Subject: 230 t haul truck for trolley ramps

Hello,

We build open-pit equipment and sell it through dealers. Several of their mines now have overhead trolley lines on the main ramps. We need a rigid rear-dump haul truck that runs on its own diesel power and takes power from the line uphill. We expect to sell 100 a year.

It carries 230 t of blasted ore, which weighs 1.7 t/m³ loose. Ramps rise 10% with 2% rolling resistance. Laden, it should climb at 15 km/h under the wire and come down at 20 km/h without its friction brakes. On the flat it should reach 55 km/h.

The line has two wires, 3.6 m apart and 8.9 to 9.5 m above the road, at 1500 V DC. Drivers wander up to 0.9 m to either side. Our dealers stock 40.00R57 tyres, so please use those.

Limits at the mines:
- 9 m wide over everything, and a turning circle of 33 m over the front tyres
- loading edge no higher than 7.7 m
- 15 m high with the body raised, and raised within 25 s
- 185 t empty

Dealers put the truck together at the mine with a 35 t crane, and later change worn units there. The work is dusty and rough, day and night.

The cab must protect the driver in a roll-over (ISO 3471), and access should follow ISO 2867. Somebody on the ground must be able to stop the truck. Drivers will run it at first, but we want it ready to join a driverless fleet.

We aim at a works cost of 3.5 million euros. Please tell us openly where the design falls short.

Regards,
Product manager, haulage

---

**What the ramp and the load demand**

The empty truck is budgeted at 168 t, so it weighs 398 t laden, or 3,904 kN. Climbing takes 12% of that, 469 kN. Descending takes 8%, 312 kN; at 20 km/h that is 1,730 kW to get rid of. I assume that two thirds of the laden weight rests on the rear axle, which leaves about 650 kN on each front wheel.

**1. Electric wheels instead of a gearbox**

A mechanical driveline would need an electric motor added to it before it could use the wire. I use a diesel alternator and one motor in each rear wheel; engine and line then feed the same 1500 V link.
- Two planetary stages give 6.4 × 5 = 32:1, so a motor's 15 kN m becomes 480 kN m at the wheel. Two wheels pull 2 × 480 / 1.75 = 549 kN against the 469 needed.
- Two motors of 1,100 kW climb at 2,200 / 469 = 4.7 m/s, or 17 km/h.
- Downhill the motors brake into two resistor banks of 1,500 kW.

The wheel unit is bought whole. At 200 a year, our own gears and motors would not meet the cost aim.

**2. Six tyres**

Four tyres would carry 100 t each, six carry 66 t. The rear ones are therefore twins, with 200 mm between them, and two hanging ejectors knock out rocks.

**3. A wide body with a low edge**

The ore fills 230 / 1.7 = 135 m³. The side profile encloses 18.2 m² and the body is 6.88 m wide inside: 125 m³ level with the rim, and the heap holds the rest. Sides 0.2 to 0.3 m higher would hold it level, but every bucket would have to be lifted over them.

The floor rises 8.5° to the tail, so no tailgate is needed. Floor, sides and front wall are 450 HB wear steel of 19, 10 and 12 mm. Canopy and side ribs are S355, because no ore slides on them and it costs less.

**4. Three-stage hoists outside the rails**

Raising the body to 45° takes 2,605 mm of stroke, but the pins are only 1,967 mm apart when it is down. A single-stage cylinder can't do that, so I use two three-stage ones.
- At 17 MPa the first stages push 2 × 1,580 kN at 3.43 m from the hinge: 10.8 MN m. The payload needs 230 t × 9.81 × 2.5 m = 5.6 MN m, and the body itself about 1 MN m more. The last stages take over near 30°, with about 4.9 against the payload's 2.4.
- Each cylinder stands on a 42CrMo4 trunnion through the rail. At the shoulder of its 170 mm journal the bending stress is 1,580 kN × 65 mm / 480,000 mm³ = 214 MPa. The notch of its fillet and the fatigue from every tipping still have to be calculated.

The seated body lies on eight pads of 600 × 260, at 1.8 MPa on average from the payload.

**5. A strut at each front wheel**

A beam axle at wheel-centre height has 130 mm to the engine's sump, before its own depth and 167 mm of bounce. Each front wheel therefore has a nitrogen-over-oil strut whose rod is also the kingpin. Sixteen M36 bolts hold the strut to the frame, and two 100 mm dowels take its shear: 650 kN / 15,700 mm² = 41 MPa standing still.

The inner wheel turns 40°. Two 150/90 cylinders at 19 MPa give 298 kN m straight ahead and about 217 at full lock. With an effective friction of 0.2, the tyres need about 2 × 650 × 0.2 × 0.885 = 230 kN m. Steering out of full lock needs a rolling truck until the cylinders get a larger bore, which is still to be sized.

**6. A rear axle on one nose bearing**

Four links would locate the axle, but with eight joints to wear. A nose with one spherical bearing, a transverse link and two struts do it with fewer. The bearings of nose, transverse link, tie rod and steering cylinders are sealed on both sides, because dust would wear out their linings. The motor cables and the cooling-air hose enter the housing from between the rails. A bolted hatch opens it at the rear.

**7. Pantographs on a portal, not on the canopy**

On the canopy they would tip with the body. A portal ahead of the radiator keeps them fixed to the frame, 3.6 m apart.
- The strips reach from 8.36 to 9.91 m, and are flat for 1.05 m to either side.
- An oil cylinder with an accumulator raises each arm. I estimate 120 to 235 N on the wire over the travel.
- The joints are braided across, to keep the current out of the bearings.

**8. Deck, cab and wiring**

The deck carries cab, control cabinet and resistor grid as one lift. One door design, with a window added for the cab, serves both cab doors and the three cabinet doors, which saves tooling and spares. The cab frame is 200 × 120 × 12.5 tube on sixteen M24 bolts.

Steering wheel and brake pedal work by oil alone, with accumulators behind them. Only the stop valve needs current, and applies the service brakes if that fails. Front brake hoses and sensor cables hang in loops to the knuckles. Three stop buttons, one at each bumper end and one in the cab, open the line breaker, block the drive and apply both parking and service brakes.

**Making it, at 100 a year**
- Rails: webs cut from 25 mm plate and flanges of 32 mm flat bar, welded into boxes. No large castings, for cost.
- Body: sawn strips up to 1,300 mm wide, which is what our saw takes. That means more seams, welded with preheat.
- Knuckles and front hubs: sand castings, machined on their seats. Their shapes are too thick and too hollow to weld up.
- Axle housing: rolled shells. The end flanges are ground after welding, because the wheel units seat there.
- Pins: turned 42CrMo4, each held by a bolted cap.
- Brake and steering dowels: holes reamed through both pieces together, which then stay a pair; the bought calipers come with their own.
- Bought: engine, alternator, wheel units, cylinders, rear struts, tyres and rims, power modules.

**Assembly at the mine**
1. Set up the frame; hang the axle with its wheel units, nose pin, struts and link.
2. Bolt on front struts and wheel ends, then steering cylinders and tie rod.
3. Bring in engine and alternator from the front, under the deck girder.
4. Add radiator, hoists and tanks.
5. Lower the fitted deck; add the hood.
6. Mount the wheels.
7. Crane the body on and pin it.
8. Add portal and pantographs; lay cables and hoses; fill and test.

For work under the raised body, a wire-rope sling ties it to the axle.

**Check against the brief**
- 230 t payload: volume met; 66 t a tyre is for the tyre maker to confirm. Strength and fatigue life of frame, body and axle housing must be calculated before release.
- 15 km/h uphill: met by calculation, 17 before gear losses.
- 20 km/h downhill: met by calculation, 1,730 kW against 2,200 of motor rating.
- 55 km/h: met by the drive, 65 at 98 rpm of the wheel, and rolling takes 78 kN × 15.3 m/s = 1,190 kW of the engine's 1,865; the tyre maker has to confirm this speed too.
- Wire height and 0.9 m of wander: met while the truck stands upright. A lean of 1° uses up the strip's spare 0.15 m, so sway has to be worked out and may call for longer strips; the contact force is to be tested.
- Tyre size: met.
- Width 9 m: met, 8.09 over the mirrors, and about 8.4 with a front tyre standing out at full lock.
- Turning circle 33 m: met, about 29.3.
- Loading edge 7.7 m: met, 6.88.
- Raised height 15 m: met, 13.4.
- 25 s: met by calculation, 354 L at 1,000 L/min = 21 s.
- 185 t empty: not shown. The 168 is a budget, only 9% below; parts, fuel and oil have to be summed.
- 35 t crane: to be weighed; I estimate 30 t for the axle with its wheel units, the heaviest lift, and 28 t for the body. The crane's load table has to be checked at the reach of each lift; if it falls short, the wheel units must be lifted apart from the axle, and the body must come in parts.
- ISO 3471: to be tested.
- ISO 2867: missed. The rails have no toe boards, and only chains close the ladder heads and the 0.58 m gaps beside them; they hang open whenever somebody forgets them. It needs toe boards, self-closing gates at the ladder heads and fixed rails across the gaps. How the boards and rails are fixed, and the gates' hinges and room to swing, have to be worked out; the model has none of them. The pantograph platform has no ladder. It is an open frame with the lowered pantographs close above it, so they must be serviced from a mobile work platform, away from the wires.
- Stop from the ground: the buttons are there. Since they also cut the electric braking, a valve in the stop loop applies the service brakes together with the parking brakes. Whether the parking brakes alone stop a laden truck on the ramp is to be tested, and the stop with both as well.
- Ready for driverless work: missed. Radar and radio mast are there, but the steering takes no electric command, and the service brakes only the one to stop. Both need electrically driven pilot valves, which wheel and pedal can override, and the steering needs a sensor for its angle. How the driver takes over and what a stuck valve does have to be worked out, and the price is still to be asked; the model has neither valves nor sensor.
- Works cost: not costed; quotes and welding hours are needed to compare it with the 3.5 million. Bought wheel units, the shared door, plate rails and S355 away from the ore serve it.
- Night work: headlamps, rear lamps and three work lamps are there; their light is to be measured.

Other weak spots: the reducer's life is for its supplier to confirm. The eyes of hoist cylinders and rear struts are lined like the sealed bearings, but have no seals against the dust yet; they need them on both sides too. At full lock 30 km/h already means 0.7 g sideways. The drive controller therefore has to read the turn from the difference between left and right wheel speeds and slow the truck to 0.2 g, which is 16 km/h at full lock; the sensors are there, this function isn't yet. It can only act once the truck turns, so the driver still has to slow down before a bend.

The seals of these eyes, the slowing in bends, the larger steering cylinders and the changes for access and for driverless work are still to be made, and the truck can't be released before they are.

design.py (build123d, millimetres) builds the pieces and their assembly, and ends with product, the parts list, where each made piece names the folder of its shop programs. Its other words: bodies: what moves as one, the first standing still; joins: how the copies of a body hold; joints: a tree, each at 0 in the pose drawn; stops: copies that meet at the end of a range; loops: pins that close a linkage; couples: gears, screws, belts and cables; rolls: how it runs on the floor; springs: their two ends; cables: drawn only; order: each copy with the way it comes from, and how far; show: about six seconds of the product at work; along: threaded on before the wire is fixed; carries: the load of its use; yearly: how many are made in a year; spec: the ratings, loads, sizes and flows of such a product; drives: what moves each axis; tools: tool points with their payload; tolerances: datums, sizes and fits that matter, by piece. Part 1 of 8:

FILE: design.py
"""Diesel-electric haul truck of the 230 t class, with two trolley pantographs. x runs forward from the rear axle, y to the left."""

import math
from functools import cache

from build123d import *


X, Y, Z = Vector(1, 0, 0), Vector(0, 1, 0), Vector(0, 0, 1)
SIDES = (-1, 1)  # right, left


def polar(r, angle):
    return r * math.cos(math.radians(angle)), r * math.sin(math.radians(angle))


def slope(angle):
    """The direction that rises forward by this angle."""
    return Vector(polar(1, angle)[0], 0, polar(1, angle)[1])


def frame_at(origin, angle):
    """Axes whose x rises forward by this angle."""
    return Plane(origin, x_dir=slope(angle), z_dir=slope(angle + 90))


def circle(d, count, size, start=0):
    """Holes of one size on a circle."""
    return [(*polar(d / 2, start + 360 * k / count), size) for k in range(count)]


def dowelled(d, count, every, start=0):
    """The places of bolts and of dowels on one circle: the first and then every so many is a dowel."""
    spots = circle(d, count, 0, start)
    return [spot for k, spot in enumerate(spots) if k % every], spots[::every]


def flat(w, h):
    return {"type": "rect", "w": w, "h": h}


def box(w, h, wall):
    return {"type": "box", "w": w, "h": h, "wall": wall, "r": 2 * wall}


def channel(w, h, wall):
    return {"type": "channel", "w": w, "h": h, "wall": wall}


def tube(d, wall):
    return {"type": "tube", "d": d, "wall": wall}


def rod(d):
    return {"type": "round", "d": d}


# Plate thicknesses in stock
T2, T3, T5, T6, T10, T13, T19, T25, T32, T38, T51, T76, T102, T152 = 1.9, 3.04, 4.76, 6.35, 9.53, 12.7, 19.05, 25.4, 31.75, 38.1, 50.8, 76.2, 101.6, 152.4
BEND_R = {T3: 6, T5: 6, T6: 10}  # inside
CLEAR = {6: 6.6, 12: 13.5, 16: 17.5, 20: 22, 24: 26, 30: 33, 36: 39}  # clearance holes; a hole of a bolt's own size is tapped
PITCH = {4: 0.7, 6: 1, 12: 1.75, 16: 2, 20: 2.5, 24: 3, 30: 2, 36: 3}  # M30 and M36 are fine
PIN_PLAY, FORK_PLAY, PRESS = 0.25, 1, 0.08  # of a pin in a welded fork, of an eye between its cheeks, and the interference of ground press fits

# Wheels: 40.00R57 tyres on 57 x 29 inch five-piece rims
WHEELBASE, TYRE_R, TYRE_W, TYRE_LUGS = 6350, 1750, 1120, 48
FRONT_Y, INNER_Y, OUTER_Y = 2885, 1780, 3100
RIM_SEAT_R, RIM_BASE_R, RIM_GUTTER_R, RIM_W, RIM_FLANGE_H, RIM_FLANGE_W = 1447.8 / 2, 1365 / 2, 1301 / 2, 736.6, 152.4, 121.9
RIM_DISC, WHEEL_BOLTS, WHEEL_BOLT, RIM_PLAY = 40, 24, 30, 0.4
FRONT_DISC, INNER_DISC, OUTER_DISC = (150, 1060, 1150), (0, 1154, 1226), (60, 970, 1050)  # offset, bore, bolt circle

# Dump body
FLOOR_ANGLE, FRONT_LEAN, RIB_ANGLE, KNEE_ANGLE, CANOPY_ANGLE = 8.5, 15, 26, 35, 4
CORNER = Vector(3800, 0, 3780)  # where floor and front wall meet
BODY_Y, BODY_TOP, APRON_LOW = 3450, 6880, 6280
FLOOR_T, SIDE_T, FRONT_T, CANOPY_T = 19, 10, 12, 6
FLOOR_STRIP, SIDE_STRIP, FRONT_STRIP, FLOOR_NOSE = 1300, 1290, 1150, 230  # the widest flats that the saw takes
RIB_DEPTH, RIB_W, TAIL_RIB_W = 100, 510, 660
RIB_MARKS = (Vector(2610, 0, 6260), Vector(1350, 0, 4160))  # a point on the lower edge of the middle and the front rib
BOLSTER, SILL, FRONT_RIB = box(360, 170, 10), box(340, 250, 16), box(200, 150, 8)
BOLSTERS = (20, *(k * FLOOR_STRIP for k in range(1, 6)), 7560)
FRONT_RIB_Y = (-2130, -710, 710, 2130)
CANOPY_X, CANOPY_LOW, GUARD_TOP, CANOPY_BEAM, CANOPY_RIB = 8620, 7025, 7745, box(100, 500, 8), box(200, 200, 6)
PAD, PAD_T, PAD_BACK, PADS, PAD_BOLTS = (600, 260), 40, 8, (750, 1600, 2450, 3300), [(s * 325, 0) for s in SIDES]
SILL_ENDS, BOLSTER_END = (160, -5800, -7740), Y - Z * 0.7  # in two lengths that the saw takes
PIVOT_LUG_H = 125
HINGE_AT, HOIST_AT, EJECTOR_AT = (-4730, -840), (-1300, -420), (-4830, -FLOOR_T - PIVOT_LUG_H)  # along and over the floor
FLOOR, CANOPY = frame_at(CORNER, -FLOOR_ANGLE), frame_at((CANOPY_X, 0, CANOPY_LOW), CANOPY_ANGLE)
LEAN, AFT, RIB_WAY, RIB_UP = slope(90 - FRONT_LEAN), slope(180 - FRONT_LEAN), slope(RIB_ANGLE), slope(RIB_ANGLE + 90)
BOLSTER_LOW = -FLOOR_T - BOLSTER["h"]
SILL_LOW = BOLSTER_LOW - SILL["h"]
RIB_Y, EJECTOR_Y = BODY_Y + RIB_DEPTH / 2, (INNER_Y + OUTER_Y) / 2
HINGE, HOIST_TOP, EJECTOR = (FLOOR.from_local_coords((s, 0, h)) for s, h in (HINGE_AT, HOIST_AT, EJECTOR_AT))
TIP, EJECTOR_L, DOUBLER_H = 45, 1900, 800
HOIST_LUG_R, EJECTOR_PIN, EJECTOR_EYE, EJECTOR_FORK = 142, 50, 64, 70
SLING_EYE, SLING_STOW, SLING_ANCHOR = (-7520, -480), 2360, 22  # the stowing lug lies so far ahead, and the axle's lug so many degrees under those of the struts
PAYLOAD, LOAD_AT = 230000, (1500, 0, 5900)

# Frame
RAIL_Y, RAIL_W, RAIL_FLANGE, RAIL_BEND = 680, 304.8, flat(32, 254), 250
RAIL_IN, RAIL_OUT, RAIL_LOW, RAIL_HIGH = RAIL_Y - RAIL_W / 2, RAIL_Y + RAIL_W / 2, 1400, 2260
RAIL_TAIL_TOP, RAIL_TAIL_LOW, RAIL_TAIL = SILL_LOW - PAD_T, -1340, -5080  # over and along the floor
WEB_SEAMS = (9875, 7385, 4900, 3670, 2440, 1210, -20, -1500)  # panels that fit the cutting table
FLANGE_SEAM, BOTTOM_SEAM = 4700, 3950
BUMPER, BUMPER_X, BUMPER_Y, BUMPER_TOP, NOSE_BLOCK = box(400, 400, 16), 10275, 2350, 1800, box(180, 400, 16)
WALKWAY_T = 16
WALKWAY_Z = BUMPER_TOP + WALKWAY_T
OUTRIGGER, COLUMN, COLUMN_X, COLUMN_Y = box(300, 400, 16), box(300, 500, 12), 8770, 1850
COLLAR_W, COLLAR_IN, COLLAR_LOW = 468, 1150, 1600
COLLAR_HALF = (COLLAR_W + T32) / 2
TORQUE_TUBE, TORQUE_TUBE_AT, TAIL_TUBE, TAIL_TUBE_AT = tube(600, 30), (2750, 2200), tube(450, 25), (-350, 3480)
HINGE_PIN, HINGE_BOSS, HINGE_TUBE, BUSH_D = 180, SILL["w"] - FORK_PLAY, 301, 210
HOIST_FOOT, HOIST_Y, HOIST_PIN, HOIST_EYE, HOIST_STAGE = Vector(2650, 0, 1600), 1130, 170, (135, 100), 880
TRUNNION_D, TRUNNION_FILLET, TRUNNION_BOSS = 260, 8, 520
HOIST_STAGES = ((380, 344), (320, 290), (266, 236), (200, 140))  # outside and bore of barrel and stages
LAMP_Y, LAMP_Z = (1600, 1850, 2100), 1570
TAIL_LAMP_H, ALARM_H, HORN_AT = -1000, -1220, (BUMPER_X - BUMPER["w"], 0, 1600)  # on the rails' ends, over the floor; behind the bumper
FLAP_X, FLAP_Z, FLAP_BOLT_Y = 8620, 2990, (2300, 2570, 2840, 3110)
WING_X, WING_COVER_AT, COVER_WINDOW = COLUMN_X + 70, (2270, 2500), (110, 120)
HORN_W, SIGN_AT, TOW_BOSS, TOW_PINS = 560, (480, 1900), (220, 90), [(130, s * 140) for s in SIDES]
HORN_Y = [-1000 + s * (HORN_W / 2 + T19) for s in SIDES]
TOW_HORN = [(BUMPER_X, 1210), (10740, 1320), (10860, 1720), (10530, 1890), (10450, WALKWAY_Z), (BUMPER_X, WALKWAY_Z)]
STEP_AT, STEP_HALF, STEP_BOLTS = (9850, 2470, 1640), 260, [(x, z) for x in (-180, 180) for z in (-110, 110)]
STEP_PORTS = [(x, -75) for x in (-40, -110)]  # in the actuator's foot; the hoses reach them through the bumper's end
STOP_BUTTON, SEATED_AT, SEATED_GAP = (10200, 1690), -1175, 12
STEP_RAIL_W, STEP_RAIL_L, STEP_DOWN, STEP_TREAD, GRAB_RAIL = 160, (1480, 880), 150, channel(200, 35, 3), rod(25)  # lowered by 150 degrees, the treads lie level
STEP_TREADS, STEP_RAIL_X = [[210 + 295 * k for k in range(count)] for count in (5, 3)], STEP_HALF + T10 / 2

# Tanks
TANK_IN, TANK_X, FUEL_OUT, FUEL_Z, OIL_Z = 1470, (2060, 3300), 2800, (830, 3300), (1600, 3150)
TANK_BRACKETS, MOUNT_BOLT = ((2230, 1900), (3080, 1900), (3080, 2850)), 120
FILTER_X, FILTER_Y, COVER_X, COVER_Z = (2760, 3130), 2925, (2370, 3290), (1840, 3250)
OIL_TANK, OIL_X, OIL_SEAM, OIL_COURSE = (1100, 550), 2650, 200, (OIL_Z[1] - OIL_Z[0]) / 2
OIL_PORT, OIL_PLUG, FUEL_PLUG = (OIL_X + 280, TANK_IN + 275), (OIL_X - 300, TANK_IN + 275), (2700, -1700)
TANK_THREAD = 36  # M36x3 in the bosses of plugs, breathers and fuel ports
FUEL_DRAW, FUEL_RETURN, FUEL_FILL = (2500, 900), (3200, 3180), (2250, 1400)
VALVE_BOLTS = [(OIL_PORT[0] + s * 175, OIL_PORT[1]) for s in SIDES]
OIL_SUCTION, OIL_PORT_D, RETURN_PIPE, RETURN_END = (2 * OIL_X - OIL_PORT[0], OIL_PORT[1]), 150, tube(168, 4), 1800

# Front suspension and steering
KINGPIN_Y, FRONT_STROKE, STEER, STEER_OUTER = 2000, 335, 40, 31.6
STRUT_D, STRUT_BORE, STRUT_ROD, STRUT_Z, STRUT_CIRCLE = 415, 345.5, 299.9, (2380, 3850), 380  # the rod is ground from 300 bar
GLAND, STRUT_CAP = (40, 110), (50, 30)  # flange and spigot
PISTON_SKIRT, PISTON_CROWN, PISTON_H, PISTON_LAND = 70, 50, 70, (-60, 20)  # under and over the rod's end
REFILL_HOLES, REFILL_D, REFILL_CIRCLE, REFILL_SPIGOT, REBOUND_HOLES, COLLAR_D = 16, 10, 327, 314, (39, 4.5), 341
VALVE_LIFT = PISTON_SKIRT + PISTON_LAND[0] - T3
ROD_SEAL, ROD_BUSH, ROD_WIPER, RETAINER_T = (325, 20), (305, 100), (316, 10), 25  # outside and length
RETAINER_SPIGOT, RETAINER_LAND = 4, 5  # its spigot stands in the seal's bore; the land backs the seal
ROD_LEAD, BORE_LEAD = (0.25, 2), 2  # lead-ins: depth and length on the rod; 45 degrees in the bores
O_RING, O_RING_GROOVE, GUIDE_PLAY = 7, (10, 9.5, 5.8), 0.2  # cord; place, width and depth of its groove
PISTON_Z = STRUT_Z[1] - STRUT_CAP[1] - FRONT_STROKE / 2 - PISTON_H
STRUT_PLATE_Y, SADDLE_Z = 1760, (2600, 3150, 3700)
COLLAR_OUT = STRUT_PLATE_Y - T51 - T76
STRUT_BOLTS = [(x, z) for x in (-310, 310) for z in (2520, 2690, 2830, 2970, 3330, 3470, 3610, 3780)]
STRUT_BOLT, DOWEL_D, DOWELS = 36, 100, [(0, z) for z in (2730, 3620)]
ROD_END_D, LAND, LAND_PRESS, SOCKET_RELIEF, DRAW_BOLTS = STRUT_ROD - 0.3, 150, 0.05, 308, circle(170, 4, 24, 45)
STRUT_CAP_BOLTS, PISTON_BOLTS = 24, circle(230, 6, 24)
SHEAR_PIN, SHEAR_PIN_L, SHEAR_PIN_IN, SHEAR_PIN_HOLE = 25, 80, 42, 44  # the dowels that carry steering and brake torque
SHEAR_BORE = SHEAR_PIN - 0.02  # an undersize reamer, so that every dowel is tight
SOCKET_D, SOCKET_LOW, SOCKET_HIGH, SOCKET_FLOOR, FLOOR_HOLE, FLOOR_SEAT, FLOOR_RELIEF = 440, -470, 350, 50, 100, 214, 65
ARM_WINDOW, (ARM_BOLTS, ARM_DOWELS) = 240, dowelled(360, 24, 2)
CARRIER_V, HUB_V, SPINDLE_END = 370, 540, 1159  # outward from the kingpin
(CARRIER_BOLTS, CARRIER_DOWELS), (DISC_BOLTS, DISC_DOWELS) = dowelled(620, 36, 3), dowelled(590, 36, 3)
HUB_L, HUB_D, CAP_CIRCLE, RETAINER_CIRCLE = 630, 1240, 378, 164
INNER_BEARING, OUTER_BEARING, HUB_SEAL = (360, 480, 76), (220, 340, 76), (400, 500, 25)  # 32972, 32044
INNER_BEARING_V, OUTER_BEARING_V = HUB_V + 30, SPINDLE_END + 1 - OUTER_BEARING[2]
WHEEL_V = FRONT_Y - KINGPIN_Y + FRONT_DISC[0]
BRAKE_D, CALIPERS, CALIPER_BOLTS, CALIPER_DOWELS = 1210, (30, 150, 270), [(550, y) for y in (-140, -50, 50, 140)], [(565, 0), (490, 0)]
CALIPER_SLOT = (SHEAR_PIN + 0.06, 1)  # width and straight length, for each caliper's inner dowel
SENSOR_CIRCLE, DISC_PILOT, DISC_WEB, DISC_FACED, PAD_PLAY = 760, (530, 12), (680, 880), 1.5, 2.5
DISC_BACK, DISC_CLAMPS, CARRIER_CLAMPS = DISC_FACED - T38, circle(850, 8, 9), [(*polar(430, a), 9) for a in CALIPERS]
ARM_TIP, ARM_RAM = (-900, 280), (-520, 160)  # behind and inboard of the kingpin
RAM_ANCHOR = (6150, math.dist(ARM_TIP, ARM_RAM) / 2)  # its two pins take the same jaw as those of an arm
ARM_TOP = TYRE_R + SOCKET_LOW
LINK_BALL, NOSE_BALL, HOIST_BALL = (90, 102, 140, 116), (150, 170, 250, 230), (HOIST_PIN, 198, 230, 130)  # bore, neck, sphere, width
LINK_RING, NOSE_RING = (160, 70), (290, T102)
LINK_GAP, JAW_WALL, JAW_REACH = LINK_BALL[3] + FORK_PLAY, flat(75, LINK_BALL[3] + FORK_PLAY), 125
JAW_LOBE, JAW_WAIST = (60, -100), (125, -25)  # from a pin towards the other, and outboard; the ram's rod swings into the waist at full lock
LINK_Z, JAW_Z = ARM_TOP - T102 - LINK_GAP / 2, ARM_TOP - T102 - LINK_GAP - T51 / 2
KEEPER_BOLTS, TIE_ROD, TIE_EYE_L = [(0, -22), (0, 22), (95, 0)], box(120, 120, 10), 260  # two in the pin, one in the fork
MAIN_KEEPER = [(0, -40), (0, 40), (140, 0)]  # the same on the pins of nose, hoist and hinge

# Rear axle and motorised wheels
AXLE_D, AXLE_HALF, SHELL_SEAM, INLET_ANGLE, SHELL_WINDOW = 1300, 1150, -67.5, 45, (36, 320)  # window: angle, half length
MOTOR_PILOT, MOTOR_CIRCLE, MOTOR_BOLTS, MOTOR_BOLT = 900, 1160, 48, 30
FLANGE_FACED, FLANGE_CLAMPS = 0.4, circle(1000, 8, 9)
NOSE, REAR_STRUT_X, REAR_STRUT_Z, REAR_STROKE, ROLL, BOUNCE = Vector(2650, 0, 1500), -900, (1600, 2950), 239, 10, 1.9
STRUT_PIN, STRUT_EYE_R = 120, 130
NOSE_CHORDS = ((240, -9.7), (-190, 3.8))  # the height of the front end, and the slope
NOSE_EYE_R, NOSE_RETAINER, NOSE_BOLTS, NOSE_GUSSET_X, NOSE_GUSSET_Z = 230, (250, 390), circle(340, 12, 16), 125, (1420, 1880)
LINK_X, LINK_ENDS, GUSSET_ANGLES = -330, ((-430, 2540), (RAIL_Y, 2720)), (125, 107)
COAMING, COAMING_R, ROTOR_BEARING = box(2 * SHELL_WINDOW[1], 384, 25), (560, 680), (140, 240, 60)
HATCH_BOLTS, HOSE_D = [(u, v) for u in (-200, 200) for v in (-179.5, 179.5)], 250
SUN, FIRST_PLANET, FIRST_RING, FIRST_MODULE, FIRST_Z, FIRST_PIN = 15, 33, 81, 7, (-270, -110), 90  # the ring stands still
PINION, PLANET, RING, MODULE, GEAR_Z, PLANET_PIN = 18, 36, 90, 11, (300, 560), 170  # the planets' pins stand still
FIRST_R, PLANET_R, THIRDS = FIRST_MODULE * (SUN + FIRST_PLANET) / 2, MODULE * (PINION + PLANET) / 2, (0, 120, 240)
FIRST_RATIO = 1 + FIRST_RING / SUN
REDUCTION, CASE_END, TERMINAL_BOX = FIRST_RATIO * RING / PINION, -330, 140
CORE_Z, ROTOR_BEARING_Z, WHEEL_BEARING, WHEEL_BEARING_Z, FACE_SEAL_Z, DISC_Z = (800, 1700), (630, 1870), (900, 1050, 110), (620, 1720), (245, 1850), (2070, 2130)
REAR_HUB_D, REAR_HUB_END, REAR_HUB_FACES = 1130, 1960, (INNER_Y - AXLE_HALF, OUTER_Y - AXLE_HALF + OUTER_DISC[0])
REAR_HUB_THREADS = [(circle(disc[2], WHEEL_BOLTS, 0), z, depth) for disc, z, depth in zip((INNER_DISC, OUTER_DISC), REAR_HUB_FACES, (60, 50))]

# Power module
CRANK_Z, ENGINE_X, ALTERNATOR_X, BLOWER_X, FAN_Z = 2700, (6000, 8550), 4500, 4050, 2950
SUBFRAME, SUBFRAME_X, MOUNT_X, ENGINE_FEET, ALTERNATOR_FEET = flat(200, 60), (4450, 8150), (4700, 7700), (6900, 8000), (5000, 5500)
SUBFRAME_Z = RAIL_HIGH + T38
FOOT_Z = SUBFRAME_Z + SUBFRAME["h"]
FLYWHEEL_CIRCLE, EXHAUST, DUCT, DUCT_Z, DUCT_END = 1160, (450, 3720), box(420, 260, 4), 3040, 1700
EXHAUST_PIPE, EXHAUST_FLANGE, EXHAUST_BOLTS, BELLOWS_L = tube(273, 5), 400, circle(350, 8, 16, 22.5), 300
SILENCER_X, SILENCER_D, SILENCER_Y, SILENCER_INLET, SILENCER_BOLTS = 4950, 500, (230, 1950), 5580, [(x, y) for x in (-290, 290) for y in (-200, 200)]
PUMP_PILOT, PUMP_FLANGE, PUMP_BOLTS, PUMP_SPLINE = (250, 9), (280, 30), circle(315, 4, 24, 45), (3, 18, 70)  # ISO 3019-2 250 B4; module, teeth and length of the spline
SUCTION_D, SUCTION_AT = 160, (-170, 130)  # under the pump's axis, and behind its flange
ENGINE_REAR_HOLES = [(y, CRANK_Z + z, d) for y, z, d in circle(FLYWHEEL_CIRCLE, 8, 24, 22.5) if z > -400] + [(s * EXHAUST[0] + y, EXHAUST[1] + z, d) for s in SIDES for y, z, d in EXHAUST_BOLTS]
BLOWER_HOLES = [(y, DUCT_Z + z) for y in (-260, 260) for z in (-110, 110)]
RADIATOR_BOLTS = [(x, y) for x in (9120, 9430) for y in (-1440, 1440)]
SHROUD_X, GUARD_BOLTS = 8780, circle(2010, 8, CLEAR[12], 22.5)
ACCUMULATOR_Y, ACCUMULATOR_Z = 1390, (2800, 3600)

# Deck
DECK_Z, DECK_T, DECK_X, DECK_Y, DECK_BEAM, GIRDER, FRONT_GIRDER = 4520, 6, (4540, 9000), 3540, box(100, 200, 6), box(500, 300, 20), box(300, 300, 12)
DECK_STRIP = DECK_Y / 3
DECK_LOW = DECK_Z - DECK_T
BEAM_LOW = DECK_LOW - DECK_BEAM["h"]
GIRDER_LOW, GIRDER_TOP = BEAM_LOW - FRONT_GIRDER["h"], BEAM_LOW - T32
SEAT_Z = GIRDER_LOW - T32  # the top of collar and columns
GIRDER_LUG, GIRDER_Y, GIRDER_FEET, GIRDER_BOLTS = flat(120, 60), (-2480, 3040), (-2360, -1290, 1290, 2790, 0, 2360), [(x, y) for x in (-320, 320) for y in (-120, 120)]
COLUMN_BOLTS = [(x, y) for x in (-200, 200) for y in (-150, 150)]
CLEANER_Y, CLEANER_BOLTS = 2670, [(x, y) for x in (8480, 8870) for y in (-520, 520)]
HANDRAIL, KNEE_RAIL, HANDRAIL_H, LONG_RAIL, SHORT_RAIL, NARROW_RAIL, RAIL_GAP = tube(42.4, 3.2), rod(25), 980, 1400, 700, 406, 155
MIRROR_X, MIRROR_OUT, MAST_AT, EXTINGUISHER_AT = (8350, 8880), 180, (8850, 2740), (8750, -2900)
GRID_X, GRID_Y, GRID_H, GRID_WINDOWS, GRID_RETURN = (4880, 7250), (-3350, -2150), 790, (5360, 6270), 45
GRID_BANK_Y, GRID_MIDDLE, GRID_FAN_Z, GRID_RAIL_AT = -2985, sum(GRID_Y) / 2, 360, (5400, -2930)
BANK_BACK, BANK_FEET, GRID_BLOWER_FEET = GRID_BANK_Y + 350, [(-300, y) for y in (-225, 225)], [(x, 55) for x in (-225, 225)]
CABINET_X, CABINET_Y, CABINET_H, CABINET_RAIL = (5900, 7100), (-1325, 995), 1830, box(120, 60, 4)  # y: between the sides
CAB_X, CAB_Y, CAB_H, CAB_BELT, CAB_POST = (6400, 8200), (1250, 2890), 1820, 725, box(200, 120, 12.5)
CAB_NOSE, CAB_RAKE, CAB_RETURN, ROOF_X, ROOF_EAVE, VISOR = 8370, 7, 8010, (6380, 8330), 25, (-25, 160)  # the visor's angle and length
QUARTER_X, QUARTER_WINDOW_X, REAR_WINDOW_Y, WINDOW, WINDSCREEN, GLASS_LAP, ROOF_LAMP_X = 7170, 6850, 370, (560, 660), (-700, 700, 130, 930), 25, 8020
CAB_SOLE, CAB_SEAT, CAB_BEARER, BEARER_IN = flat(120, 30), flat(200, 40), box(200, 160, 12), 40
POST_XS, POST_YS = ((a + CAB_POST[side] / 2, b - CAB_POST[side] / 2) for (a, b), side in ((CAB_X, "w"), (CAB_Y, "h")))
POST_BOLTS = [(x, y) for x in (-150, 250) for y in (-30, 30)]  # behind a rear post and ahead of it
DOOR_W, DOOR_H, DOOR_R, DOOR_RIM, DOOR_GAP, DOOR_LAP, DOOR_POST = 720, 1650, 30, flat(4, 35), 3, 30, box(100, 60, 4)  # the same doors on cab and cabinet
DOOR_X, DOOR_Y, DOOR_SWINGS = 7210, (-585, 175, 935), (85, 45, 90, 90, 90)  # the hinged edges; the handrail leaves the left door 45 degrees
DOOR_AXIS, DOOR_HINGE_Z, DOOR_STOP_AT = (16, 8), (250, 1400), 620  # beside a door's edge and outside its face; over its foot; along it
SOLE = flat(100, 20)
SOLE_X, SOLE_BOLT_X, GRID_SOLE_X = (CABINET_X[0] + T13, CABINET_X[1] - CABINET_RAIL["h"]), (5950, 6950), [x - s * (T5 + SOLE["w"] / 2) for s, x in zip(SIDES, GRID_X)]
SOLE_Y, GRID_SOLE_SHIFT = [y - s * SOLE["w"] / 2 for s, y in zip(SIDES, CABINET_Y)], GRID_MIDDLE - sum(SOLE_X) / 2
GRID_BOLTS = [(x, GRID_SOLE_SHIFT + u) for x in GRID_SOLE_X for u in SOLE_BOLT_X]
CABINET_BOLTS = [(x, y) for y in SOLE_Y for x in SOLE_BOLT_X]
CAB_BOLTS = [(x - s * u, y + v) for y in POST_YS for s, x in zip(SIDES, POST_XS) for u, v in POST_BOLTS]
SEATS, STEERING_AT, PEDALS_AT, DASH_AT, DASH_W = ((7100, 1750), (7100, 2560)), (7660, 2560), (7740, 2430), (7915, 2350), 820
COLUMN_FEET = [(x - STEERING_AT[0] + dx, y - STEERING_AT[1]) for x, y in (STEERING_AT, PEDALS_AT) for dx in (-80, 80)]
UNIT_BOLTS = [(x + dx, y) for x, y in (*SEATS, STEERING_AT, PEDALS_AT) for dx in (-80, 80)] + [(DASH_AT[0], DASH_AT[1] + dy) for dy in (-250, 250)] + [(x + u, y + v) for y, feet in ((GRID_BANK_Y, BANK_FEET), (BANK_BACK, GRID_BLOWER_FEET)) for x in GRID_WINDOWS for u, v in feet]
DECK_WAYS = [(6850, y) for y in (-950, -700, -480, 480)] + [(6960, y) for y in (-650, -350, 350, 650)] + [(6780, -2260), (7900, 1800), (8730, 2600), (7390, STEERING_AT[1]), (PEDALS_AT[0], 2170)]  # for cables and hoses
WALL_X, WAY_D = CABINET_X[0] + T13, 90
TUNNEL, TUNNEL_Y, TUNNEL_SLOTS, TUNNEL_BOLTS = (320, 500, 240), (-900, -480, 480), (24, 7, 12.5), [(u, v) for u in (-185, 185) for v in (-150, 150)]  # three stacks of heat sinks
AIR_WAYS, AIR_D = [(WALL_X + 125, y) for y in TUNNEL_Y], 200  # under each stack; 0.43 m3/s at 14 m/s
RECTIFIER_AT, *PHASE_MODULES = [(y, DECK_Z + TUNNEL[1] * (k + 0.5)) for y in TUNNEL_Y for k in range(3)]  # two choppers, the right inverter, the left one
CAPACITORS, FUSE_BOX_AT, CARD_AT, CARD_HOLES = ((0, 4900), (0, 5400)), (0, 5900), (850, 5200), [(u, v) for u in (-74, 0, 74) for v in (-44, 44)]
CARD = (160, 100, 1.6)  # Eurocard, IEC 60297
TERMINALS = {"battery": (-62, -42), "stop": (-46, -42), "enable": (-32, -42), "lamps": (-17, -42), "bus": (45, -42), "sensors": (45, 42)}
BREAKER_AT, BREAKER_BOLTS = (6500, 5850), [(x, z) for x in (-440, 440) for z in (-380, 380)]
MARKER_X, MARKER_Y, DECK_FLAP_X, DECK_FLAP_OUT = 8400, (2750, 3350), 7780, 300
DECK_FLAP_Y, DECK_FLAP_SHIFT = [y + DECK_FLAP_OUT for y in FLAP_BOLT_Y], Pos(0, DECK_FLAP_OUT, BEAM_LOW - 50 - FLAP_Z)
GRID_COVER_AT, GRID_COVER_BOLTS = (7030, DECK_Z + 590), [(x, z) for x in (-130, 130) for z in (-140, 140)]
CABINET_SEAM, BREAKER_WAY, CABINET_TOP, CABINET_ROOF = -100, (6800, 5600), DECK_Z + CABINET_H, (3, 1240)
MODULE_BOLTS = [(y + u, z + v) for y, z in (RECTIFIER_AT, *PHASE_MODULES) for u, v in TUNNEL_BOLTS] + [(y, z + dz) for y, z in (*CAPACITORS, FUSE_BOX_AT) for dz in (-185, 185)]
CLIMATE_BOLTS, CLIMATE_VENTS = [(u, v) for u in (-130, 130) for v in (-350, 350)], (-190, 190)
WIPER_AT, WIPER_PARK, WIPER_SWEEP, WIPER_BLADE = (180, 50), 155, 105, (300, 780)  # on the windscreen's panel
DOOR_OUT = DOOR_GAP + DOOR_RIM["h"] + T3
LATCH_IN, LATCH_Z, LATCH_REACH, LATCH_BOLTS = 125, 820, DOOR_OUT + DOOR_POST["h"] + 1, [(-8, 0), (8, 0)]
STAY_FOOT, STAY_TOP_X, WORK_LAMP_AT = (8560, 1500), 9400, (9010, 415, 3250)

# Hood, portal and stair
HOOD_X, HOOD_Y, GRILLE_Z, LADDER_X, LADDER_Y, RUNG_PITCH = (9000, 9620), 1550, (1900, 4350), 9575, (1670, 2140), 300
HOOD_T, HOOD_FOOT, HOOD_BOLTS = 8, 100, [(sum(HOOD_X) / 2 + x, y) for x in (-190, 190) for y in (-1605, 1605)]
GRAB_RAIL_X, GRAB_RAIL_Y = 9030, (1600, 2145)
PORTAL_X, PORTAL_POST, BRACE, LOWER_POST_Y, UPPER_POST_Y = 9750, box(160, 160, 8), box(100, 100, 6), 1300, 750
PORTAL_BOLTS = [(x, y) for x in (-85, 85) for y in (-125, 125)]
PLATFORM_Z, PLATFORM_X, PLATFORM_Y, PLATFORM_BEAM = (6780, 6980), (9010, 9890), 2900, box(120, 200, 8)
PLATFORM_TIES = (UPPER_POST_Y, STAY_FOOT[1], 2000, 2820)
STAIR_X, STAIR_FOOT, STAIR_TOP, STRINGER, TREADS = (9900, 10400), (-1300, WALKWAY_Z + T19), (500, 4380), box(50, 160, 4), 10
STAIR_RAIL_POSTS, LANDING_EDGE, LANDING_DEPTH, POST_FOOT = (300, 1625, 2950), 45, 160, flat(50, 10)
LANDING_CORNER, LANDING_ANGLE, PORTAL_BEAM_Y = (10392, 1305), 158, (-1380, 1600)  # the landing widens toward the deck, behind its rail
ARRESTER_AT, PORTAL_LAMP_AT = (9620, -sum(PLATFORM_TIES[:2]) / 2, 6800), (-20, -175, -230)
BATTERY_X, BATTERY_Y, BATTERY_H, BATTERY_BOLT_Y = (9880, 10404.5), (-570, 950), 370, (-300, 400)
BATTERIES, BATTERY_LID_X, BATTERY_LID_Y = (-290, 30, 350, 670), [sum(BATTERY_X) / 2 + s * 140 for s in SIDES], (BATTERY_Y[0] + T25 / 2, BATTERY_Y[1] - T25 / 2)
BATTERY_Z, ISOLATOR_AT = WALKWAY_Z + T13, (10250, 200)
BATTERY, BATTERY_CASE_H, BATTERY_MIDDLE = (518, 276, 242), 217, sum(BATTERY_X) / 2  # EN 50342-4 size C
BATTERY_HOOD, BATTERY_HOOD_R = flat(3, (BATTERY_Y[1] - BATTERY_Y[0]) / 2), 100
CROSSING, CROSS_WAYS = Vector(PORTAL_X, 0, 3120), [Vector(0, *polar(1, a)) for a in (-43, 43)]

# Pantographs, about the lower arm's pivot
INSULATOR_H, INSULATOR_Y, BASE_TOP = 80, 330, -PIVOT_LUG_H
PANTO_AT, ARM_L, ARM_ANGLE, FRAME_ANGLE, PANTO_RANGE = (9480, 1800, PLATFORM_Z[1] + T19 + INSULATOR_H + T25 - BASE_TOP), 1150, 38, 33, (-32, 6)
INSULATORS = [(x - PANTO_AT[0], s * INSULATOR_Y) for x in PLATFORM_X for s in SIDES]
ROD_FOOT, TAIL_AT, LEVEL_AT, HEAD_AT, HEAD_LEVER = (520, -70), (190, -60), (90, 90), (-1740, 75), (110, 240)
CRANK_R, CRANK_ANGLE = 150, 49  # the ram's lever grows as the weight's does, so that one pressure gives an even force on the wire
RAM_FOOT, CRANK_AT = (400, ROD_FOOT[1]), polar(CRANK_R, CRANK_ANGLE)
PANTO_PIN, SLEEVE_D, KNEE_SLEEVE, KNEE_BAR, ROD_Y, RAM_Y = 50, 75, 340, 620, 75, 140
UPPER_TUBE, UPPER_TUBE_ENDS, KNEE_WEB_X, PANTO_ROD, ROD_EYE_L = box(70, 50, 4), ((TAIL_AT[0] - 35, 280), (HEAD_AT[0] + 140, 850)), (-650, 150), rod(16), 70
CLEVIS_PIN, CLEVIS_EYE, CLEVIS_GRIP = 25, 30, T19 + 2 + 2 * T13  # every eye lies between two cheeks
PIVOT_BEARING, PIVOT_FIT = (62, 40), 0.03  # outside and length; the play on the pin, and the interference in the sleeve
PIVOT_HOLE = PANTO_PIN + PIN_PLAY  # the pin is the needles' race and keeps its size, so the forks give the play
EYE_BUSH, EYE_BUSH_FIT = (28, 15), 0.05  # outside and length, and the interference in a rod's eye
HEAD_W, STRIP_HORN, HEAD_BEAM_Z, STRIP_X, PANTO_VALVE_AT = 3000, (300, 170), 350, 145, (-470, 130)
GUIDE_Y, GUIDE_D, GUIDE_Z, SHOE_STROKE = 750, 40, (300, 385), 50
SHOE_SPRING = {"wire": 4.5, "outer": 45, "active_coils": 13, "free_length": 170, "fitted_length": 130}  # 192 N as fitted, 4.8 N/mm
SHOE_Z = GUIDE_Z[1] + SHOE_SPRING["fitted_length"]
SHOE_BUFFER, BUFFER_STUD, BUFFER_THREAD = (60, 40), 27, 13
HEAD_ARM_Z = SHOE_Z + SHOE_BUFFER[1]
HEAD_ARM, STRIP_CARRIER, STRIP_PIN_Z, STRIP_Z, STRIP_SLOT = flat(5, 60), box(60, 40, 2), HEAD_ARM_Z + 45, HEAD_ARM_Z + 80, (26, 0.4)
STRIP_PIN_X = STRIP_X - (HEAD_ARM["w"] + CLEVIS_GRIP) / 2  # the carrier has the same play to the arm and to the cap
LOWER_ARM = frame_at((0, 0, 0), ARM_ANGLE)
KNEE = frame_at(slope(ARM_ANGLE) * ARM_L, -FRAME_ANGLE)
HEAD = frame_at(KNEE.from_local_coords((HEAD_AT[0], 0, HEAD_AT[1])), 0)


class Via(tuple):
    """A point through which an outline runs as an arc."""


def filleted(points):
    """The points of an outline, each corner that has a third value rounded to that radius."""
    out = []
    for k, point in enumerate(points):
        if len(point) == 2:
            out.append(point)
            continue
        corner = Vector(*point[:2])
        a, b = ((Vector(*points[i % len(points)][:2]) - corner).normalized() for i in (k - 1, k + 1))
        half = math.radians(a.get_angle(b) / 2)
        reach, middle = point[2] / math.tan(half), corner + (a + b).normalized() * (point[2] / math.sin(half) - point[2])
        out += [tuple(corner + a * reach)[:2], Via(tuple(middle)[:2]), tuple(corner + b * reach)[:2]]
    return out


def line(points):
    points = filleted(points)
    with BuildLine() as path:
        for k in range(1, len(points)):
            if isinstance(points[k], Via):
                ThreePointArc(*map(tuple, points[k - 1:k + 2]))
            elif not isinstance(points[k - 1], Via) and math.dist(points[k - 1], points[k]) > 1e-6:
                Line(points[k - 1], points[k])
    return Wire(path.edges())


def shape(outline):
    """The face inside an outline: a list of points, or a circle's diameter."""
    if not isinstance(outline, list):
        return Face(Wire.make_circle(outline / 2))
    points = filleted(outline)
    face = Face(line(points + points[:1]))
    return face if face.normal_at().Z > 0 else -face


def rect(u0, u1, v0, v1, r=0):
    return [(u, v, r) if r else (u, v) for u, v in ((u0, v0), (u1, v0), (u1, v1), (u0, v1))]


def round_eye(before, centre, r, after):
    """The points that lead an outline from before, anticlockwise round an eye, to after."""
    a, b = (math.degrees(math.atan2(p[1] - centre[1], p[0] - centre[0]) + way * math.acos(r / math.dist(p, centre))) for p, way in ((before, 1), (after, -1)))
    spots = [(centre[0] + u, centre[1] + v) for u, v in (polar(r, a + (b - a) % 360 * f) for f in (0, 0.5, 1))]
    return [spots[0], Via(spots[1]), spots[2]]


def lug(before, eye, r, after):
    return [before, *round_eye(before, eye, r, after), after]


def on_circle(centre, r, angle):
    return centre[0] + polar(r, angle)[0], centre[1] + polar(r, angle)[1]


def long_hole(centre, angle, width, straight):
    """A slot with round ends that lies at this angle."""
    rim = [on_circle(on_circle(centre, straight / 2, end), width / 2, end + a) for end in (angle, angle + 180) for a in (-90, 0, 90)]
    return [Via(point) if k % 3 == 1 else point for k, point in enumerate(rim)]


def saddle_lug(centre, d, a, b, eye, r):
    """A lug that sits on a tube between two angles."""
    return [*lug(on_circle(centre, d / 2, a), eye, r, on_circle(centre, d / 2, b)), Via(on_circle(centre, d / 2, (a + b) / 2))]


def link(length, r, waist):
    """A link with an eye at each end."""
    run = math.sqrt(r * r - waist * waist / 4)
    return [(run, -waist / 2), (length - run, -waist / 2), Via((length + r, 0)), (length - run, waist / 2), (run, waist / 2), Via((-r, 0))]


def sized(spots, d):
    return [(*spot[:2], d) for spot in spots]


def plate(plane, outline, t, holes=(), windows=(), within=None):
    """A flat piece about its own middle, laid on a plane."""
    with BuildSketch() as blank:
        add(shape(outline))
        if within:
            add(shape(within), mode=Mode.INTERSECT)
        if windows:
            add([shape(window) for window in windows], mode=Mode.SUBTRACT)
        for d in {hole[2] for hole in holes}:
            with Locations(*[hole[:2] for hole in holes if hole[2] == d]):
                Circle(d / 2, mode=Mode.SUBTRACT)
    middle = blank.sketch.bounding_box().center()
    with BuildPart() as piece:
        extrude(blank.face().moved(Pos(-middle)), amount=t, dir=Z)
    return plane.location * Pos(middle) * piece.part


def side_plate(outline, t, holes=(), windows=(), y=0, within=None):
    """A plate in x and z, with its middle at y."""
    return plate(Plane.XZ.offset(-y - t / 2), outline, t, holes, windows, within)


def cross_plate(outline, t, holes=(), windows=(), x=0):
    """A plate in y and z, with its middle at x."""
    return plate(Plane.YZ.offset(x - t / 2), outline, t, holes, windows)


def level_plate(outline, t, holes=(), windows=(), z=0):
    """A plate in x and y, with its underside at z."""
    return plate(Plane.XY.offset(z), outline, t, holes, windows)


def profile(section):
    with BuildSketch() as sketch:
        if section["type"] in ("round", "tube"):
            Circle(section["d"] / 2)
        if section["type"] == "tube":
            Circle(section["d"] / 2 - section["wall"], mode=Mode.SUBTRACT)
        if section["type"] == "rect":
            Rectangle(section["w"], section["h"])
        if section["type"] == "channel":
            Rectangle(section["w"], section["h"], align=(Align.CENTER, Align.MIN))
            with Locations((0, section["wall"])):
                Rectangle(section["w"] - 2 * section["wall"], section["h"], align=(Align.CENTER, Align.MIN), mode=Mode.SUBTRACT)
        if section["type"] == "box":
            RectangleRounded(section["w"], section["h"], section["r"])
            RectangleRounded(section["w"] - 2 * section["wall"], section["h"] - 2 * section["wall"], section["r"] - section["wall"], mode=Mode.SUBTRACT)
    return sketch.face()


def drill(point, way, d, depth, tip=118):
    """What a drill takes out: a hole of this depth and its point; under a thread, two more pitches of the tap drill."""
    core, floor = (d - PITCH.get(d, 0)) / 2, depth + 2 * PITCH.get(d, 0)
    with BuildPart() as hole:
        revolve(Plane.XZ.location * shape([(0, 0), (d / 2, 0), (d / 2, depth), (core, depth), (core, floor), (0, floor + core / math.tan(math.radians(tip / 2)))]), Axis.Z)
    return Plane(point, z_dir=way).location * hole.part


def local(place, holes):
    return [(place.to_local_coords(Vector(p)), place.to_local_coords(place.origin + way), d, depth) for p, way, d, depth in holes]


def sawn(section, a, b, across=Y, start=None, end=None, holes=()):
    """A length of stock from a to b, its w along across. start, end: the normals of mitred cuts. holes: (point, way, d, depth)."""
    a, b = Vector(a), Vector(b)
    place, length = Plane(a, x_dir=across, z_dir=b - a), (b - a).length
    spare = max(section.get("w", 0), section.get("h", 0), section.get("d", 0)) + 10
    cuts = [place.to_local_coords(a + normal) if normal else Z for normal in (start, end)]
    cuts, holes = [(normal if normal.Z > 0 else -normal).normalized() for normal in cuts], local(place, holes)
    with BuildPart() as piece:
        extrude(profile(section).moved(Pos(0, 0, -spare)), amount=length + 2 * spare, dir=Z)
        split(bisect_by=Plane((0, 0, 0), z_dir=cuts[0]), keep=Keep.TOP)
        split(bisect_by=Plane((0, 0, length), z_dir=cuts[1]), keep=Keep.BOTTOM)
        if holes:
            add([drill(*hole) for hole in holes], mode=Mode.SUBTRACT)
    placed = place.location * piece.part
    placed.stock, placed.length, placed.cuts, placed.holes = section, length, cuts, holes
    return placed


def cross_drilled(piece, holes):
    """A plate, drilled through its edge."""
    place = Plane(piece.location)
    drilled = piece.location * built(piece.located(Location()), less=[drill(*hole) for hole in local(place, holes)])
    drilled.holes = local(place, holes)
    return drilled


def face_at(point, normal):
    return Plane(point, z_dir=normal)


def meet(point, way, face):
    """Where a line meets a face."""
    point = Vector(point)
    return point + way * ((face.origin - point).dot(face.z_dir) / way.dot(face.z_dir))


def between(section, point, way, first, last, across=Y, holes=()):
    """A length of stock along a line, cut to fit between two faces."""
    return sawn(section, meet(point, way, first), meet(point, way, last), across, first.z_dir, last.z_dir, holes)


def bent(section, plane, points, radius, holes=()):
    """Bar or tube bent in a plane, through these corners."""
    place = plane.shift_origin(plane.from_local_coords(points[0]))
    corners = [(u - points[0][0], v - points[0][1]) for u, v in points]
    heading, holes = Vector(*corners[1]).normalized(), local(place, holes)
    with BuildPart() as piece:
        sweep(Plane((0, 0, 0), x_dir=Z.cross(heading), z_dir=heading).location * profile(section), line([corners[0], *[(u, v, radius) for u, v in corners[1:-1]], corners[-1]]))
        if holes:
            add([drill(*hole) for hole in holes], mode=Mode.SUBTRACT)
    placed = place.location * piece.part
    placed.stock, placed.corners, placed.radius, placed.holes = section, corners, radius, holes
    return placed


def revolved(outline, holes=()):
    """A round piece about z, from its half section (r, z)."""
    with BuildPart() as piece:
        revolve(Plane.XZ.location * shape(outline), Axis.Z)
        if holes:
            add([drill(*hole) for hole in holes], mode=Mode.SUBTRACT)
    piece.part.outline, piece.part.holes = outline, holes
    return piece.part


def worked(piece, *cuts):
    """A sawn or turned piece, less what is ground, grooved or spotted afterwards."""
    result = piece.location * built(piece.located(Location()), less=cuts)
    for name in ("stock", "length", "cuts", "outline", "holes"):
        if hasattr(piece, name):
            setattr(result, name, getattr(piece, name))
    return result


def with_groove(piece):
    """A spigot in the strut's bore, grooved for its O-ring."""
    z, width, depth = O_RING_GROOVE
    return worked(piece, sleeve(STRUT_BORE - 2 * depth, STRUT_BORE, z, z + width))


def banded(outline, count=4):
    """A round bought part whose arcs are drawn as straight bands."""
    points, out = filleted(outline), []
    for k, point in enumerate(points):
        arc = Edge.make_three_point_arc(*map(tuple, (points[k - 1], point, points[(k + 1) % len(points)]))) if isinstance(point, Via) else None
        out += [tuple(arc @ (n / count))[:2] for n in range(1, count)] if arc else [point]
    return revolved(out)


def sleeve(bore, d, z0, z1):
    return revolved(rect(bore / 2, d / 2, z0, z1))


def block(x0, x1, y0, y1, z0, z1, r=0):
    with BuildPart() as piece:
        extrude(shape(rect(x0, x1, y0, y1, r)).moved(Pos(0, 0, z0)), amount=z1 - z0, dir=Z)
    return piece.part


def barrel(a, b, d):
    return Solid.make_cylinder(d / 2, (Vector(b) - Vector(a)).length, Plane(a, z_dir=Vector(b) - Vector(a)))


def built(*solids, less=(), holes=()):
    """One body from several features, less its pockets; the holes of a bought unit end flat."""
    with BuildPart() as piece:
        add(list(solids))
        if less or holes:
            add([*less, *[drill(*hole, tip=180) for hole in holes]], mode=Mode.SUBTRACT)
    return piece.part


def down(spots, z, d, depth):
    return [((*spot[:2], z), -Z, d, depth) for spot in spots]

def up(spots, z, d, depth):
    return [((*spot[:2], z), Z, d, depth) for spot in spots]


def xz(point):
    return point.X, point.Z


def at_xz(point, y=0):
    return Vector(point[0], y, point[1])


def on(frame, s, h):
    """The x and z of a point along and over a sloping frame."""
    return xz(frame.from_local_coords((s, 0, h)))


def inset(points, d):
    """A line of corners, moved to its left."""
    normals = [Z.cross((Vector(*b) - Vector(*a)).normalized()) for a, b in zip(points, points[1:])]
    return [tuple(Vector(*p) + (m + n) * (d / (1 + m.dot(n))))[:2] for p, m, n in zip(points, normals[:1] + normals, normals + normals[-1:])]


def setback(angle, t, r):
    """From the corner of a bend's outline to where the bend begins."""
    return (r + t * (angle > 0)) * math.tan(math.radians(abs(angle) / 2))


def flange(legs, t, r):
    """The section of a flange, outward from the corner of its first bend."""
    corners, heading = [(-setback(legs[0][0], t, r), 0), (0, 0)], 0
    for angle, length in legs:
        heading += angle
        corners.append(on_circle(corners[-1], length, heading))
    under, over = ([run[0], *[(*p, r + t * (side * angle > 0)) for p, (angle, _) in zip(run[1:], legs)], run[-1]] for side, run in ((1, corners), (-1, inset(corners, t))))
    return shape(under + over[::-1])


def folded(plane, outline, t, flanges, holes=(), windows=(), less=(), r=None):
    """Sheet on a plane, with flanges on edges of its anticlockwise outline: for an edge, the angle toward the plane's z and the length of each leg."""
    r, corners = r or BEND_R[t], [Vector(*point[:2]) for point in outline]
    inward = [Z.cross(b - a).normalized() for a, b in zip(corners, corners[1:] + corners[:1])]
    backs = [setback(flanges[k][0][0], t, r) if k in flanges else 0 for k in range(len(corners))]
    for k, (m, n, a, b) in enumerate(zip(inward[-1:] + inward, inward, backs[-1:] + backs, backs)):
        corners[k] += ((m - n * m.dot(n)) * a + (n - m * m.dot(n)) * b) / (1 - m.dot(n) ** 2)
    base = plate(Plane.XY, [(p.X, p.Y, *point[2:]) for p, point in zip(corners, outline)], t, holes, windows)
    place = plane.location * base.location
    with BuildPart() as piece:
        add(base.located(Location()))
        for k, legs in flanges.items():
            edge, root = corners[(k + 1) % len(corners)] - corners[k], corners[k] - inward[k] * backs[k] - base.position
            extrude(Plane(root, x_dir=-inward[k], z_dir=-edge).location * flange(legs, t, r), amount=edge.length, dir=edge)
        if less:
            add([place.inverse() * cut for cut in less], mode=Mode.SUBTRACT)
    return place * piece.part


def folded_strip(plane, outline, t, width, holes=(), r=None):
    """A plain rectangle, folded so that its outer face follows an anticlockwise line on the plane."""
    return bent(flat(t, width), plane, inset(outline, t / 2), (r or BEND_R[t]) + t / 2, holes)


def centred(w, h, r=0):
    return rect(-w / 2, w / 2, -h / 2, h / 2, r)


def hex_bolt(d, length):
    """ISO 4017, and ISO 8676 for the fine threads."""
    flats, head = {6: (10, 4), 12: (18, 7.5), 16: (24, 10), 20: (30, 12.5), 24: (36, 15), 30: (46, 18.7), 36: (55, 22.5)}[d]
    with BuildPart() as bolt:
        with BuildSketch():
            RegularPolygon(flats / 2, 6, major_radius=False)
        extrude(amount=head)
        Cylinder(d / 2, length, align=(Align.CENTER, Align.CENTER, Align.MAX))
    return bolt.part


def stud(d, length):
    return barrel((0, 0, -length), (0, 0, 0), d)


def pin(d, grip, screw=24, play=PIN_PLAY, spots=((0, 0),)):
    """A headed pin with a lead-in, tapped for the bolts of its cap."""
    r, head = (d - play) / 2, 20 if d > 50 else 10
    return revolved([(0, -head), (d / 2 + head / 2 + 4, -head), (d / 2 + head / 2 + 5, 1 - head), (d / 2 + head / 2 + 5, 0), (r, 0), (r, grip - 2), (r - 1, grip), (0, grip)], down(spots, grip, screw, 2.5 * screw))


def kept_pin(d, grip, screw, keeper, play=PIN_PLAY):
    """A pin that two bolts tie to its keeper; a long one has a centre hole."""
    blank = pin(d, grip, screw, play, keeper[:2])
    return worked(blank, revolved([(0, grip - 6), (6 * math.tan(math.radians(30)), grip), (0, grip)])) if grip > 2 * (d - play) else blank


def keeper_plate(r, keeper, screw, tip):
    """A pin's cap, whose tail is bolted to the fork so that the pin cannot turn."""
    tail = keeper[2][0]
    return level_plate([*lug((tail, tip), (0, 0), r, (tail, -tip)), Via((tail + tip, 0))], T19, sized(keeper, CLEAR[screw]))


def ball(size):
    """The inner ring of a spherical plain bearing, with its two necks."""
    bore, neck, sphere, width = (v / 2 for v in size)
    z = math.sqrt(sphere ** 2 - neck ** 2)
    return revolved([(bore, -width), (neck, -width), (neck, -z), Via((sphere, 0)), (neck, z), (neck, width), (bore, width)])


def ball_seat(size, d, width):
    """The outer ring that holds it."""
    sphere = size[2] / 2 + 0.1
    mouth = math.sqrt(sphere ** 2 - width ** 2 / 4)
    return revolved([(mouth, -width / 2), (d / 2, -width / 2), (d / 2, width / 2), (mouth, width / 2), Via((sphere, 0))])


def cone(size, way=1):
    """The inner ring of a taper roller bearing with its rollers; way 1 has the large end at z = 0."""
    bore, d, width = size
    a, b = (d / 2 - (d - bore) * f for f in (0.08, 0.2)[::way])
    return revolved([(bore / 2, 0), (a, 0), (b, width), (bore / 2, width)])


def cup(size, way=1):
    bore, d, width = size
    a, b = (d / 2 - (d - bore) * f + 0.1 for f in (0.08, 0.2)[::way])
    return revolved([(a, 0), (d / 2, 0), (d / 2, width), (b, width)])


def gear(module, teeth, z0, z1, start=0, inner=False):
    """Involute teeth at 20 degrees, the first at start. inner: the room inside a ring gear."""
    r = module * teeth / 2
    base, root, tip = r * math.cos(math.radians(20)), r - module * (0.8 if inner else 1.25), r + module * (1.25 if inner else 1)

    def unrolled(radius):
        angle = math.acos(min(base / radius, 1))
        return math.degrees(math.tan(angle) - angle)

    half = 90 / teeth + unrolled(r) + math.degrees((0.5 if inner else -0.5) / r)
    flank = [(radius, half - unrolled(radius)) for radius in (root, r - module / 3, r + module / 3, tip)]
    points = [polar(radius, start + 360 * k / teeth + way * angle) for k in range(teeth) for way in (-1, 1) for radius, angle in flank[::-way]]
    with BuildPart() as wheel:
        with BuildSketch(Plane.XY.offset(z0)):
            Polygon(*points, align=None)
        extrude(amount=z1 - z0)
    return wheel.part


def rim_base(disc):
    """A rim with the disc that bolts to the hub; z points outward. Drawn in one with its flanges, bead seat band and lock ring."""
    offset, bore, bolts = disc
    half, seat, top, band = RIM_W / 2, RIM_SEAT_R, RIM_SEAT_R + RIM_FLANGE_H, RIM_BASE_R + 18
    flange = [(seat, half), (top, half), (top, half + RIM_FLANGE_W), (top - 28, half + RIM_FLANGE_W), (top - 28, half + 57), (top - 55, half + 30), (seat + 30, half + 30)]
    lock_ring = [(seat + 30, half + 80), (seat, half + 80), (seat, half + 105), (band, half + 105), (band, half + 115), (RIM_GUTTER_R, half + 115), (RIM_GUTTER_R, half + 20), (RIM_BASE_R, half + 20)]
    web = [(RIM_BASE_R, offset + RIM_DISC), (bore / 2, offset + RIM_DISC), (bore / 2, offset + 5), (bore / 2 + 5, offset), (RIM_BASE_R, offset), (RIM_BASE_R, -half - 62), (seat + 30, -half - 62)]
    return revolved([(r, -z) for r, z in flange[::-1]] + flange + lock_ring + web, up(circle(bolts, WHEEL_BOLTS, 0), offset, CLEAR[WHEEL_BOLT], RIM_DISC))


def hoist_stage(k):
    """The barrel (0) or a stage of a hoist cylinder, closed; each piston stops under the gland of the tube round it."""
    d, bore = HOIST_STAGES[k]
    low, top = 150 + 50 * k, 1560 + 60 * k
    piston = [(HOIST_STAGES[k - 1][1] / 2 - 0.2, low), (HOIST_STAGES[k - 1][1] / 2 - 0.2, top - 140 - HOIST_STAGE), (d / 2, top - 140 - HOIST_STAGE)] if k else [(d / 2, low)]
    gland = [(HOIST_STAGES[k + 1][0] / 2 + 0.2, top), (HOIST_STAGES[k + 1][0] / 2 + 0.2, top - 80), (bore / 2, top - 80)] if k < 3 else [(0, top), (0, top - 80), (bore / 2, top - 80)]
    port = 20 if k else 0
    return revolved([(port, low), *piston, (d / 2, top), *gland, (bore / 2, low + 50), (port, low + 50)])


def eye(z, r, width, to):
    """A cylinder's eye about y, and its neck."""
    return [barrel((0, -width / 2, z), (0, width / 2, z), 2 * r), block(-0.55 * r, 0.55 * r, -width / 2, width / 2, min(z, to), max(z, to))]


def ram_barrel(d, bore, rod_d, z0, z1, bevel=None):
    wall, head = (d - bore) / 2, [(d / 2, z1 - bevel[1]), (d / 2 - bevel[0], z1)] if bevel else [(d / 2, z1)]
    return revolved([(0, z0), (d / 2, z0), *head, (rod_d / 2 + 0.1, z1), (rod_d / 2 + 0.1, z1 - 3 * wall), (bore / 2, z1 - 3 * wall), (bore / 2, z0 + 2 * wall), (0, z0 + 2 * wall)])


def ram_rod(bore, rod_d, z0, z1, top):
    return revolved([(0, z0), (bore / 2 - 0.1, z0), (bore / 2 - 0.1, z1), (rod_d / 2, z1), (rod_d / 2, top), (0, top)])


def socket(z, size):
    return Pos(0, 0, z) * Rot(90, 0, 0) * Solid.make_sphere(size[2] / 2 + 0.1)


def shell(start, window):
    """Half of a course of the axle housing, rolled from plate, with half a window at its inner edge."""
    section = Plane.XZ.location * shape(rect(AXLE_D / 2 - T25, AXLE_D / 2, 0, AXLE_HALF))
    notch = Plane.XZ.location * shape(rect(AXLE_D / 2 - 50, AXLE_D / 2 + 10, -10, SHELL_WINDOW[1]))
    with BuildPart() as piece:
        revolve(section.rotate(Axis.Z, start), Axis.Z, 180)
        revolve(notch.rotate(Axis.Z, window - SHELL_WINDOW[0] / 2), Axis.Z, SHELL_WINDOW[0], mode=Mode.SUBTRACT)
    return piece.part


def handrail(length):
    """Mitred to a post at each end."""
    return sawn(HANDRAIL, (0, 0, HANDRAIL_H), (length, 0, HANDRAIL_H), start=X + Z, end=X - Z)


def knee_rail(length):
    return sawn(KNEE_RAIL, (-22, 0, HANDRAIL_H / 2), (length + 22, 0, HANDRAIL_H / 2))


def link_fork(pin_at, way):
    """The two horns of a post of the transverse link, from the front one round the slot to the rear one; way 1 opens upward."""
    tip, root = pin_at.Z + 110 * way, pin_at.Z - 135 * way
    return [(FORK_X[1], tip), (FORK_X[1] - T76, tip), (FORK_X[1] - T76, root, 25), (FORK_X[0] + T76, root, 25), (FORK_X[0] + T76, tip), (FORK_X[0], tip)]


def link_post(outline, pin_at, way):
    """Bored through both horns, and tapped for the tail of the pin's cap."""
    rear = Vector(FORK_X[0], pin_at.Y, pin_at.Z)
    return cross_drilled(side_plate(outline, T152, y=pin_at.Y), [(rear, X, LINK_BALL[0], LINK_GRIP), (rear - Z * way * KEEPER_BOLTS[2][0], X, 16, 35)])


def jaw_point(pin_at, along, out):
    """A point from a pin of the steering arm: along the line of both pins, and outboard of it."""
    return tuple(Vector(*pin_at) + JAW_WAY * along + JAW_OUT * out)[:2]


def jaw_waist():
    """The inboard edge of arm and jaw, from the waist to the lobe round the ram's pin."""
    return [(*jaw_point(RAM_PIN, -along, out), 40) for along, out in (JAW_WAIST, JAW_LOBE)]


def silencer(s):
    """The half of the silencer on side s: a lagged drum across the truck, with its bellows and inlet flange, its outlet and the cradle that it hangs by."""
    y, z = s * EXHAUST[0], EXHAUST[1]
    a, b = SILENCER_Y
    r, top, pipe, bore = SILENCER_D / 2, BEAM_LOW - T19, EXHAUST_PIPE["d"] / 2, EXHAUST_PIPE["d"] / 2 - EXHAUST_PIPE["wall"]
    drum = toward((SILENCER_X, 0, z), Y * s) * revolved([(0, 0), (pipe, 0), (pipe, a), (r - 40, a), (r, a + 40), (r, b - 40), (r - 40, b), (pipe, b), (pipe, b + 250), (bore, b + 250), (bore, b - 40), (0, b - 40)])
    folds = [point for x in range(100, BELLOWS_L, 40) for point in ((pipe, x), (pipe + 18, x), (pipe + 18, x + 20), (pipe, x + 20))]
    inlet = toward((SILENCER_INLET, y, z), -X) * revolved([(0, 0), (EXHAUST_FLANGE / 2, 0), (EXHAUST_FLANGE / 2, 35), (pipe, 35), *folds, (pipe, SILENCER_INLET - SILENCER_X), (0, SILENCER_INLET - SILENCER_X)])
    cradle = [Pos(SILENCER_X, s * DECK_STRIP, 0) * solid for solid in (level_plate(CRADLE, 15, z=top - 15), *[block(-180, 180, v - 6, v + 6, z, top - 15) for v in (-130, 130)])]
    holes = [((SILENCER_INLET, y + u, z + v), -X, d, 35) for u, v, d in EXHAUST_BOLTS] + down([(SILENCER_X + u, s * DECK_STRIP + v) for u, v in SILENCER_BOLTS], top, CLEAR[16], 15)
    return built(drum, inlet, *cradle, less=[barrel((SILENCER_X + r - 40, y, z), (SILENCER_INLET, y, z), 2 * bore)], holes=holes)


def step_rail(length):
    r = STEP_RAIL_W / 2
    return cross_plate([(-r, 0), Via((0, -r)), (r, 0), (r, length, 20), (-r, length, 20)], T10, [(0, z, CLEAR[12]) for z in (-30, 30)])


def panto_rod(ends):
    """A round rod between two welded eyes."""
    return sawn(PANTO_ROD, (ROD_EYE_L, 0, 0), ((ends[1] - ends[0]).length - ROD_EYE_L, 0, 0))


def door_skin(windows=()):
    """About the foot of its hinged edge, with the hole of the latch."""
    return level_plate(rect(0, DOOR_W, 0, DOOR_H, DOOR_R), T3, [(DOOR_W - LATCH_IN, LATCH_Z, 32)], windows, -T3 / 2)
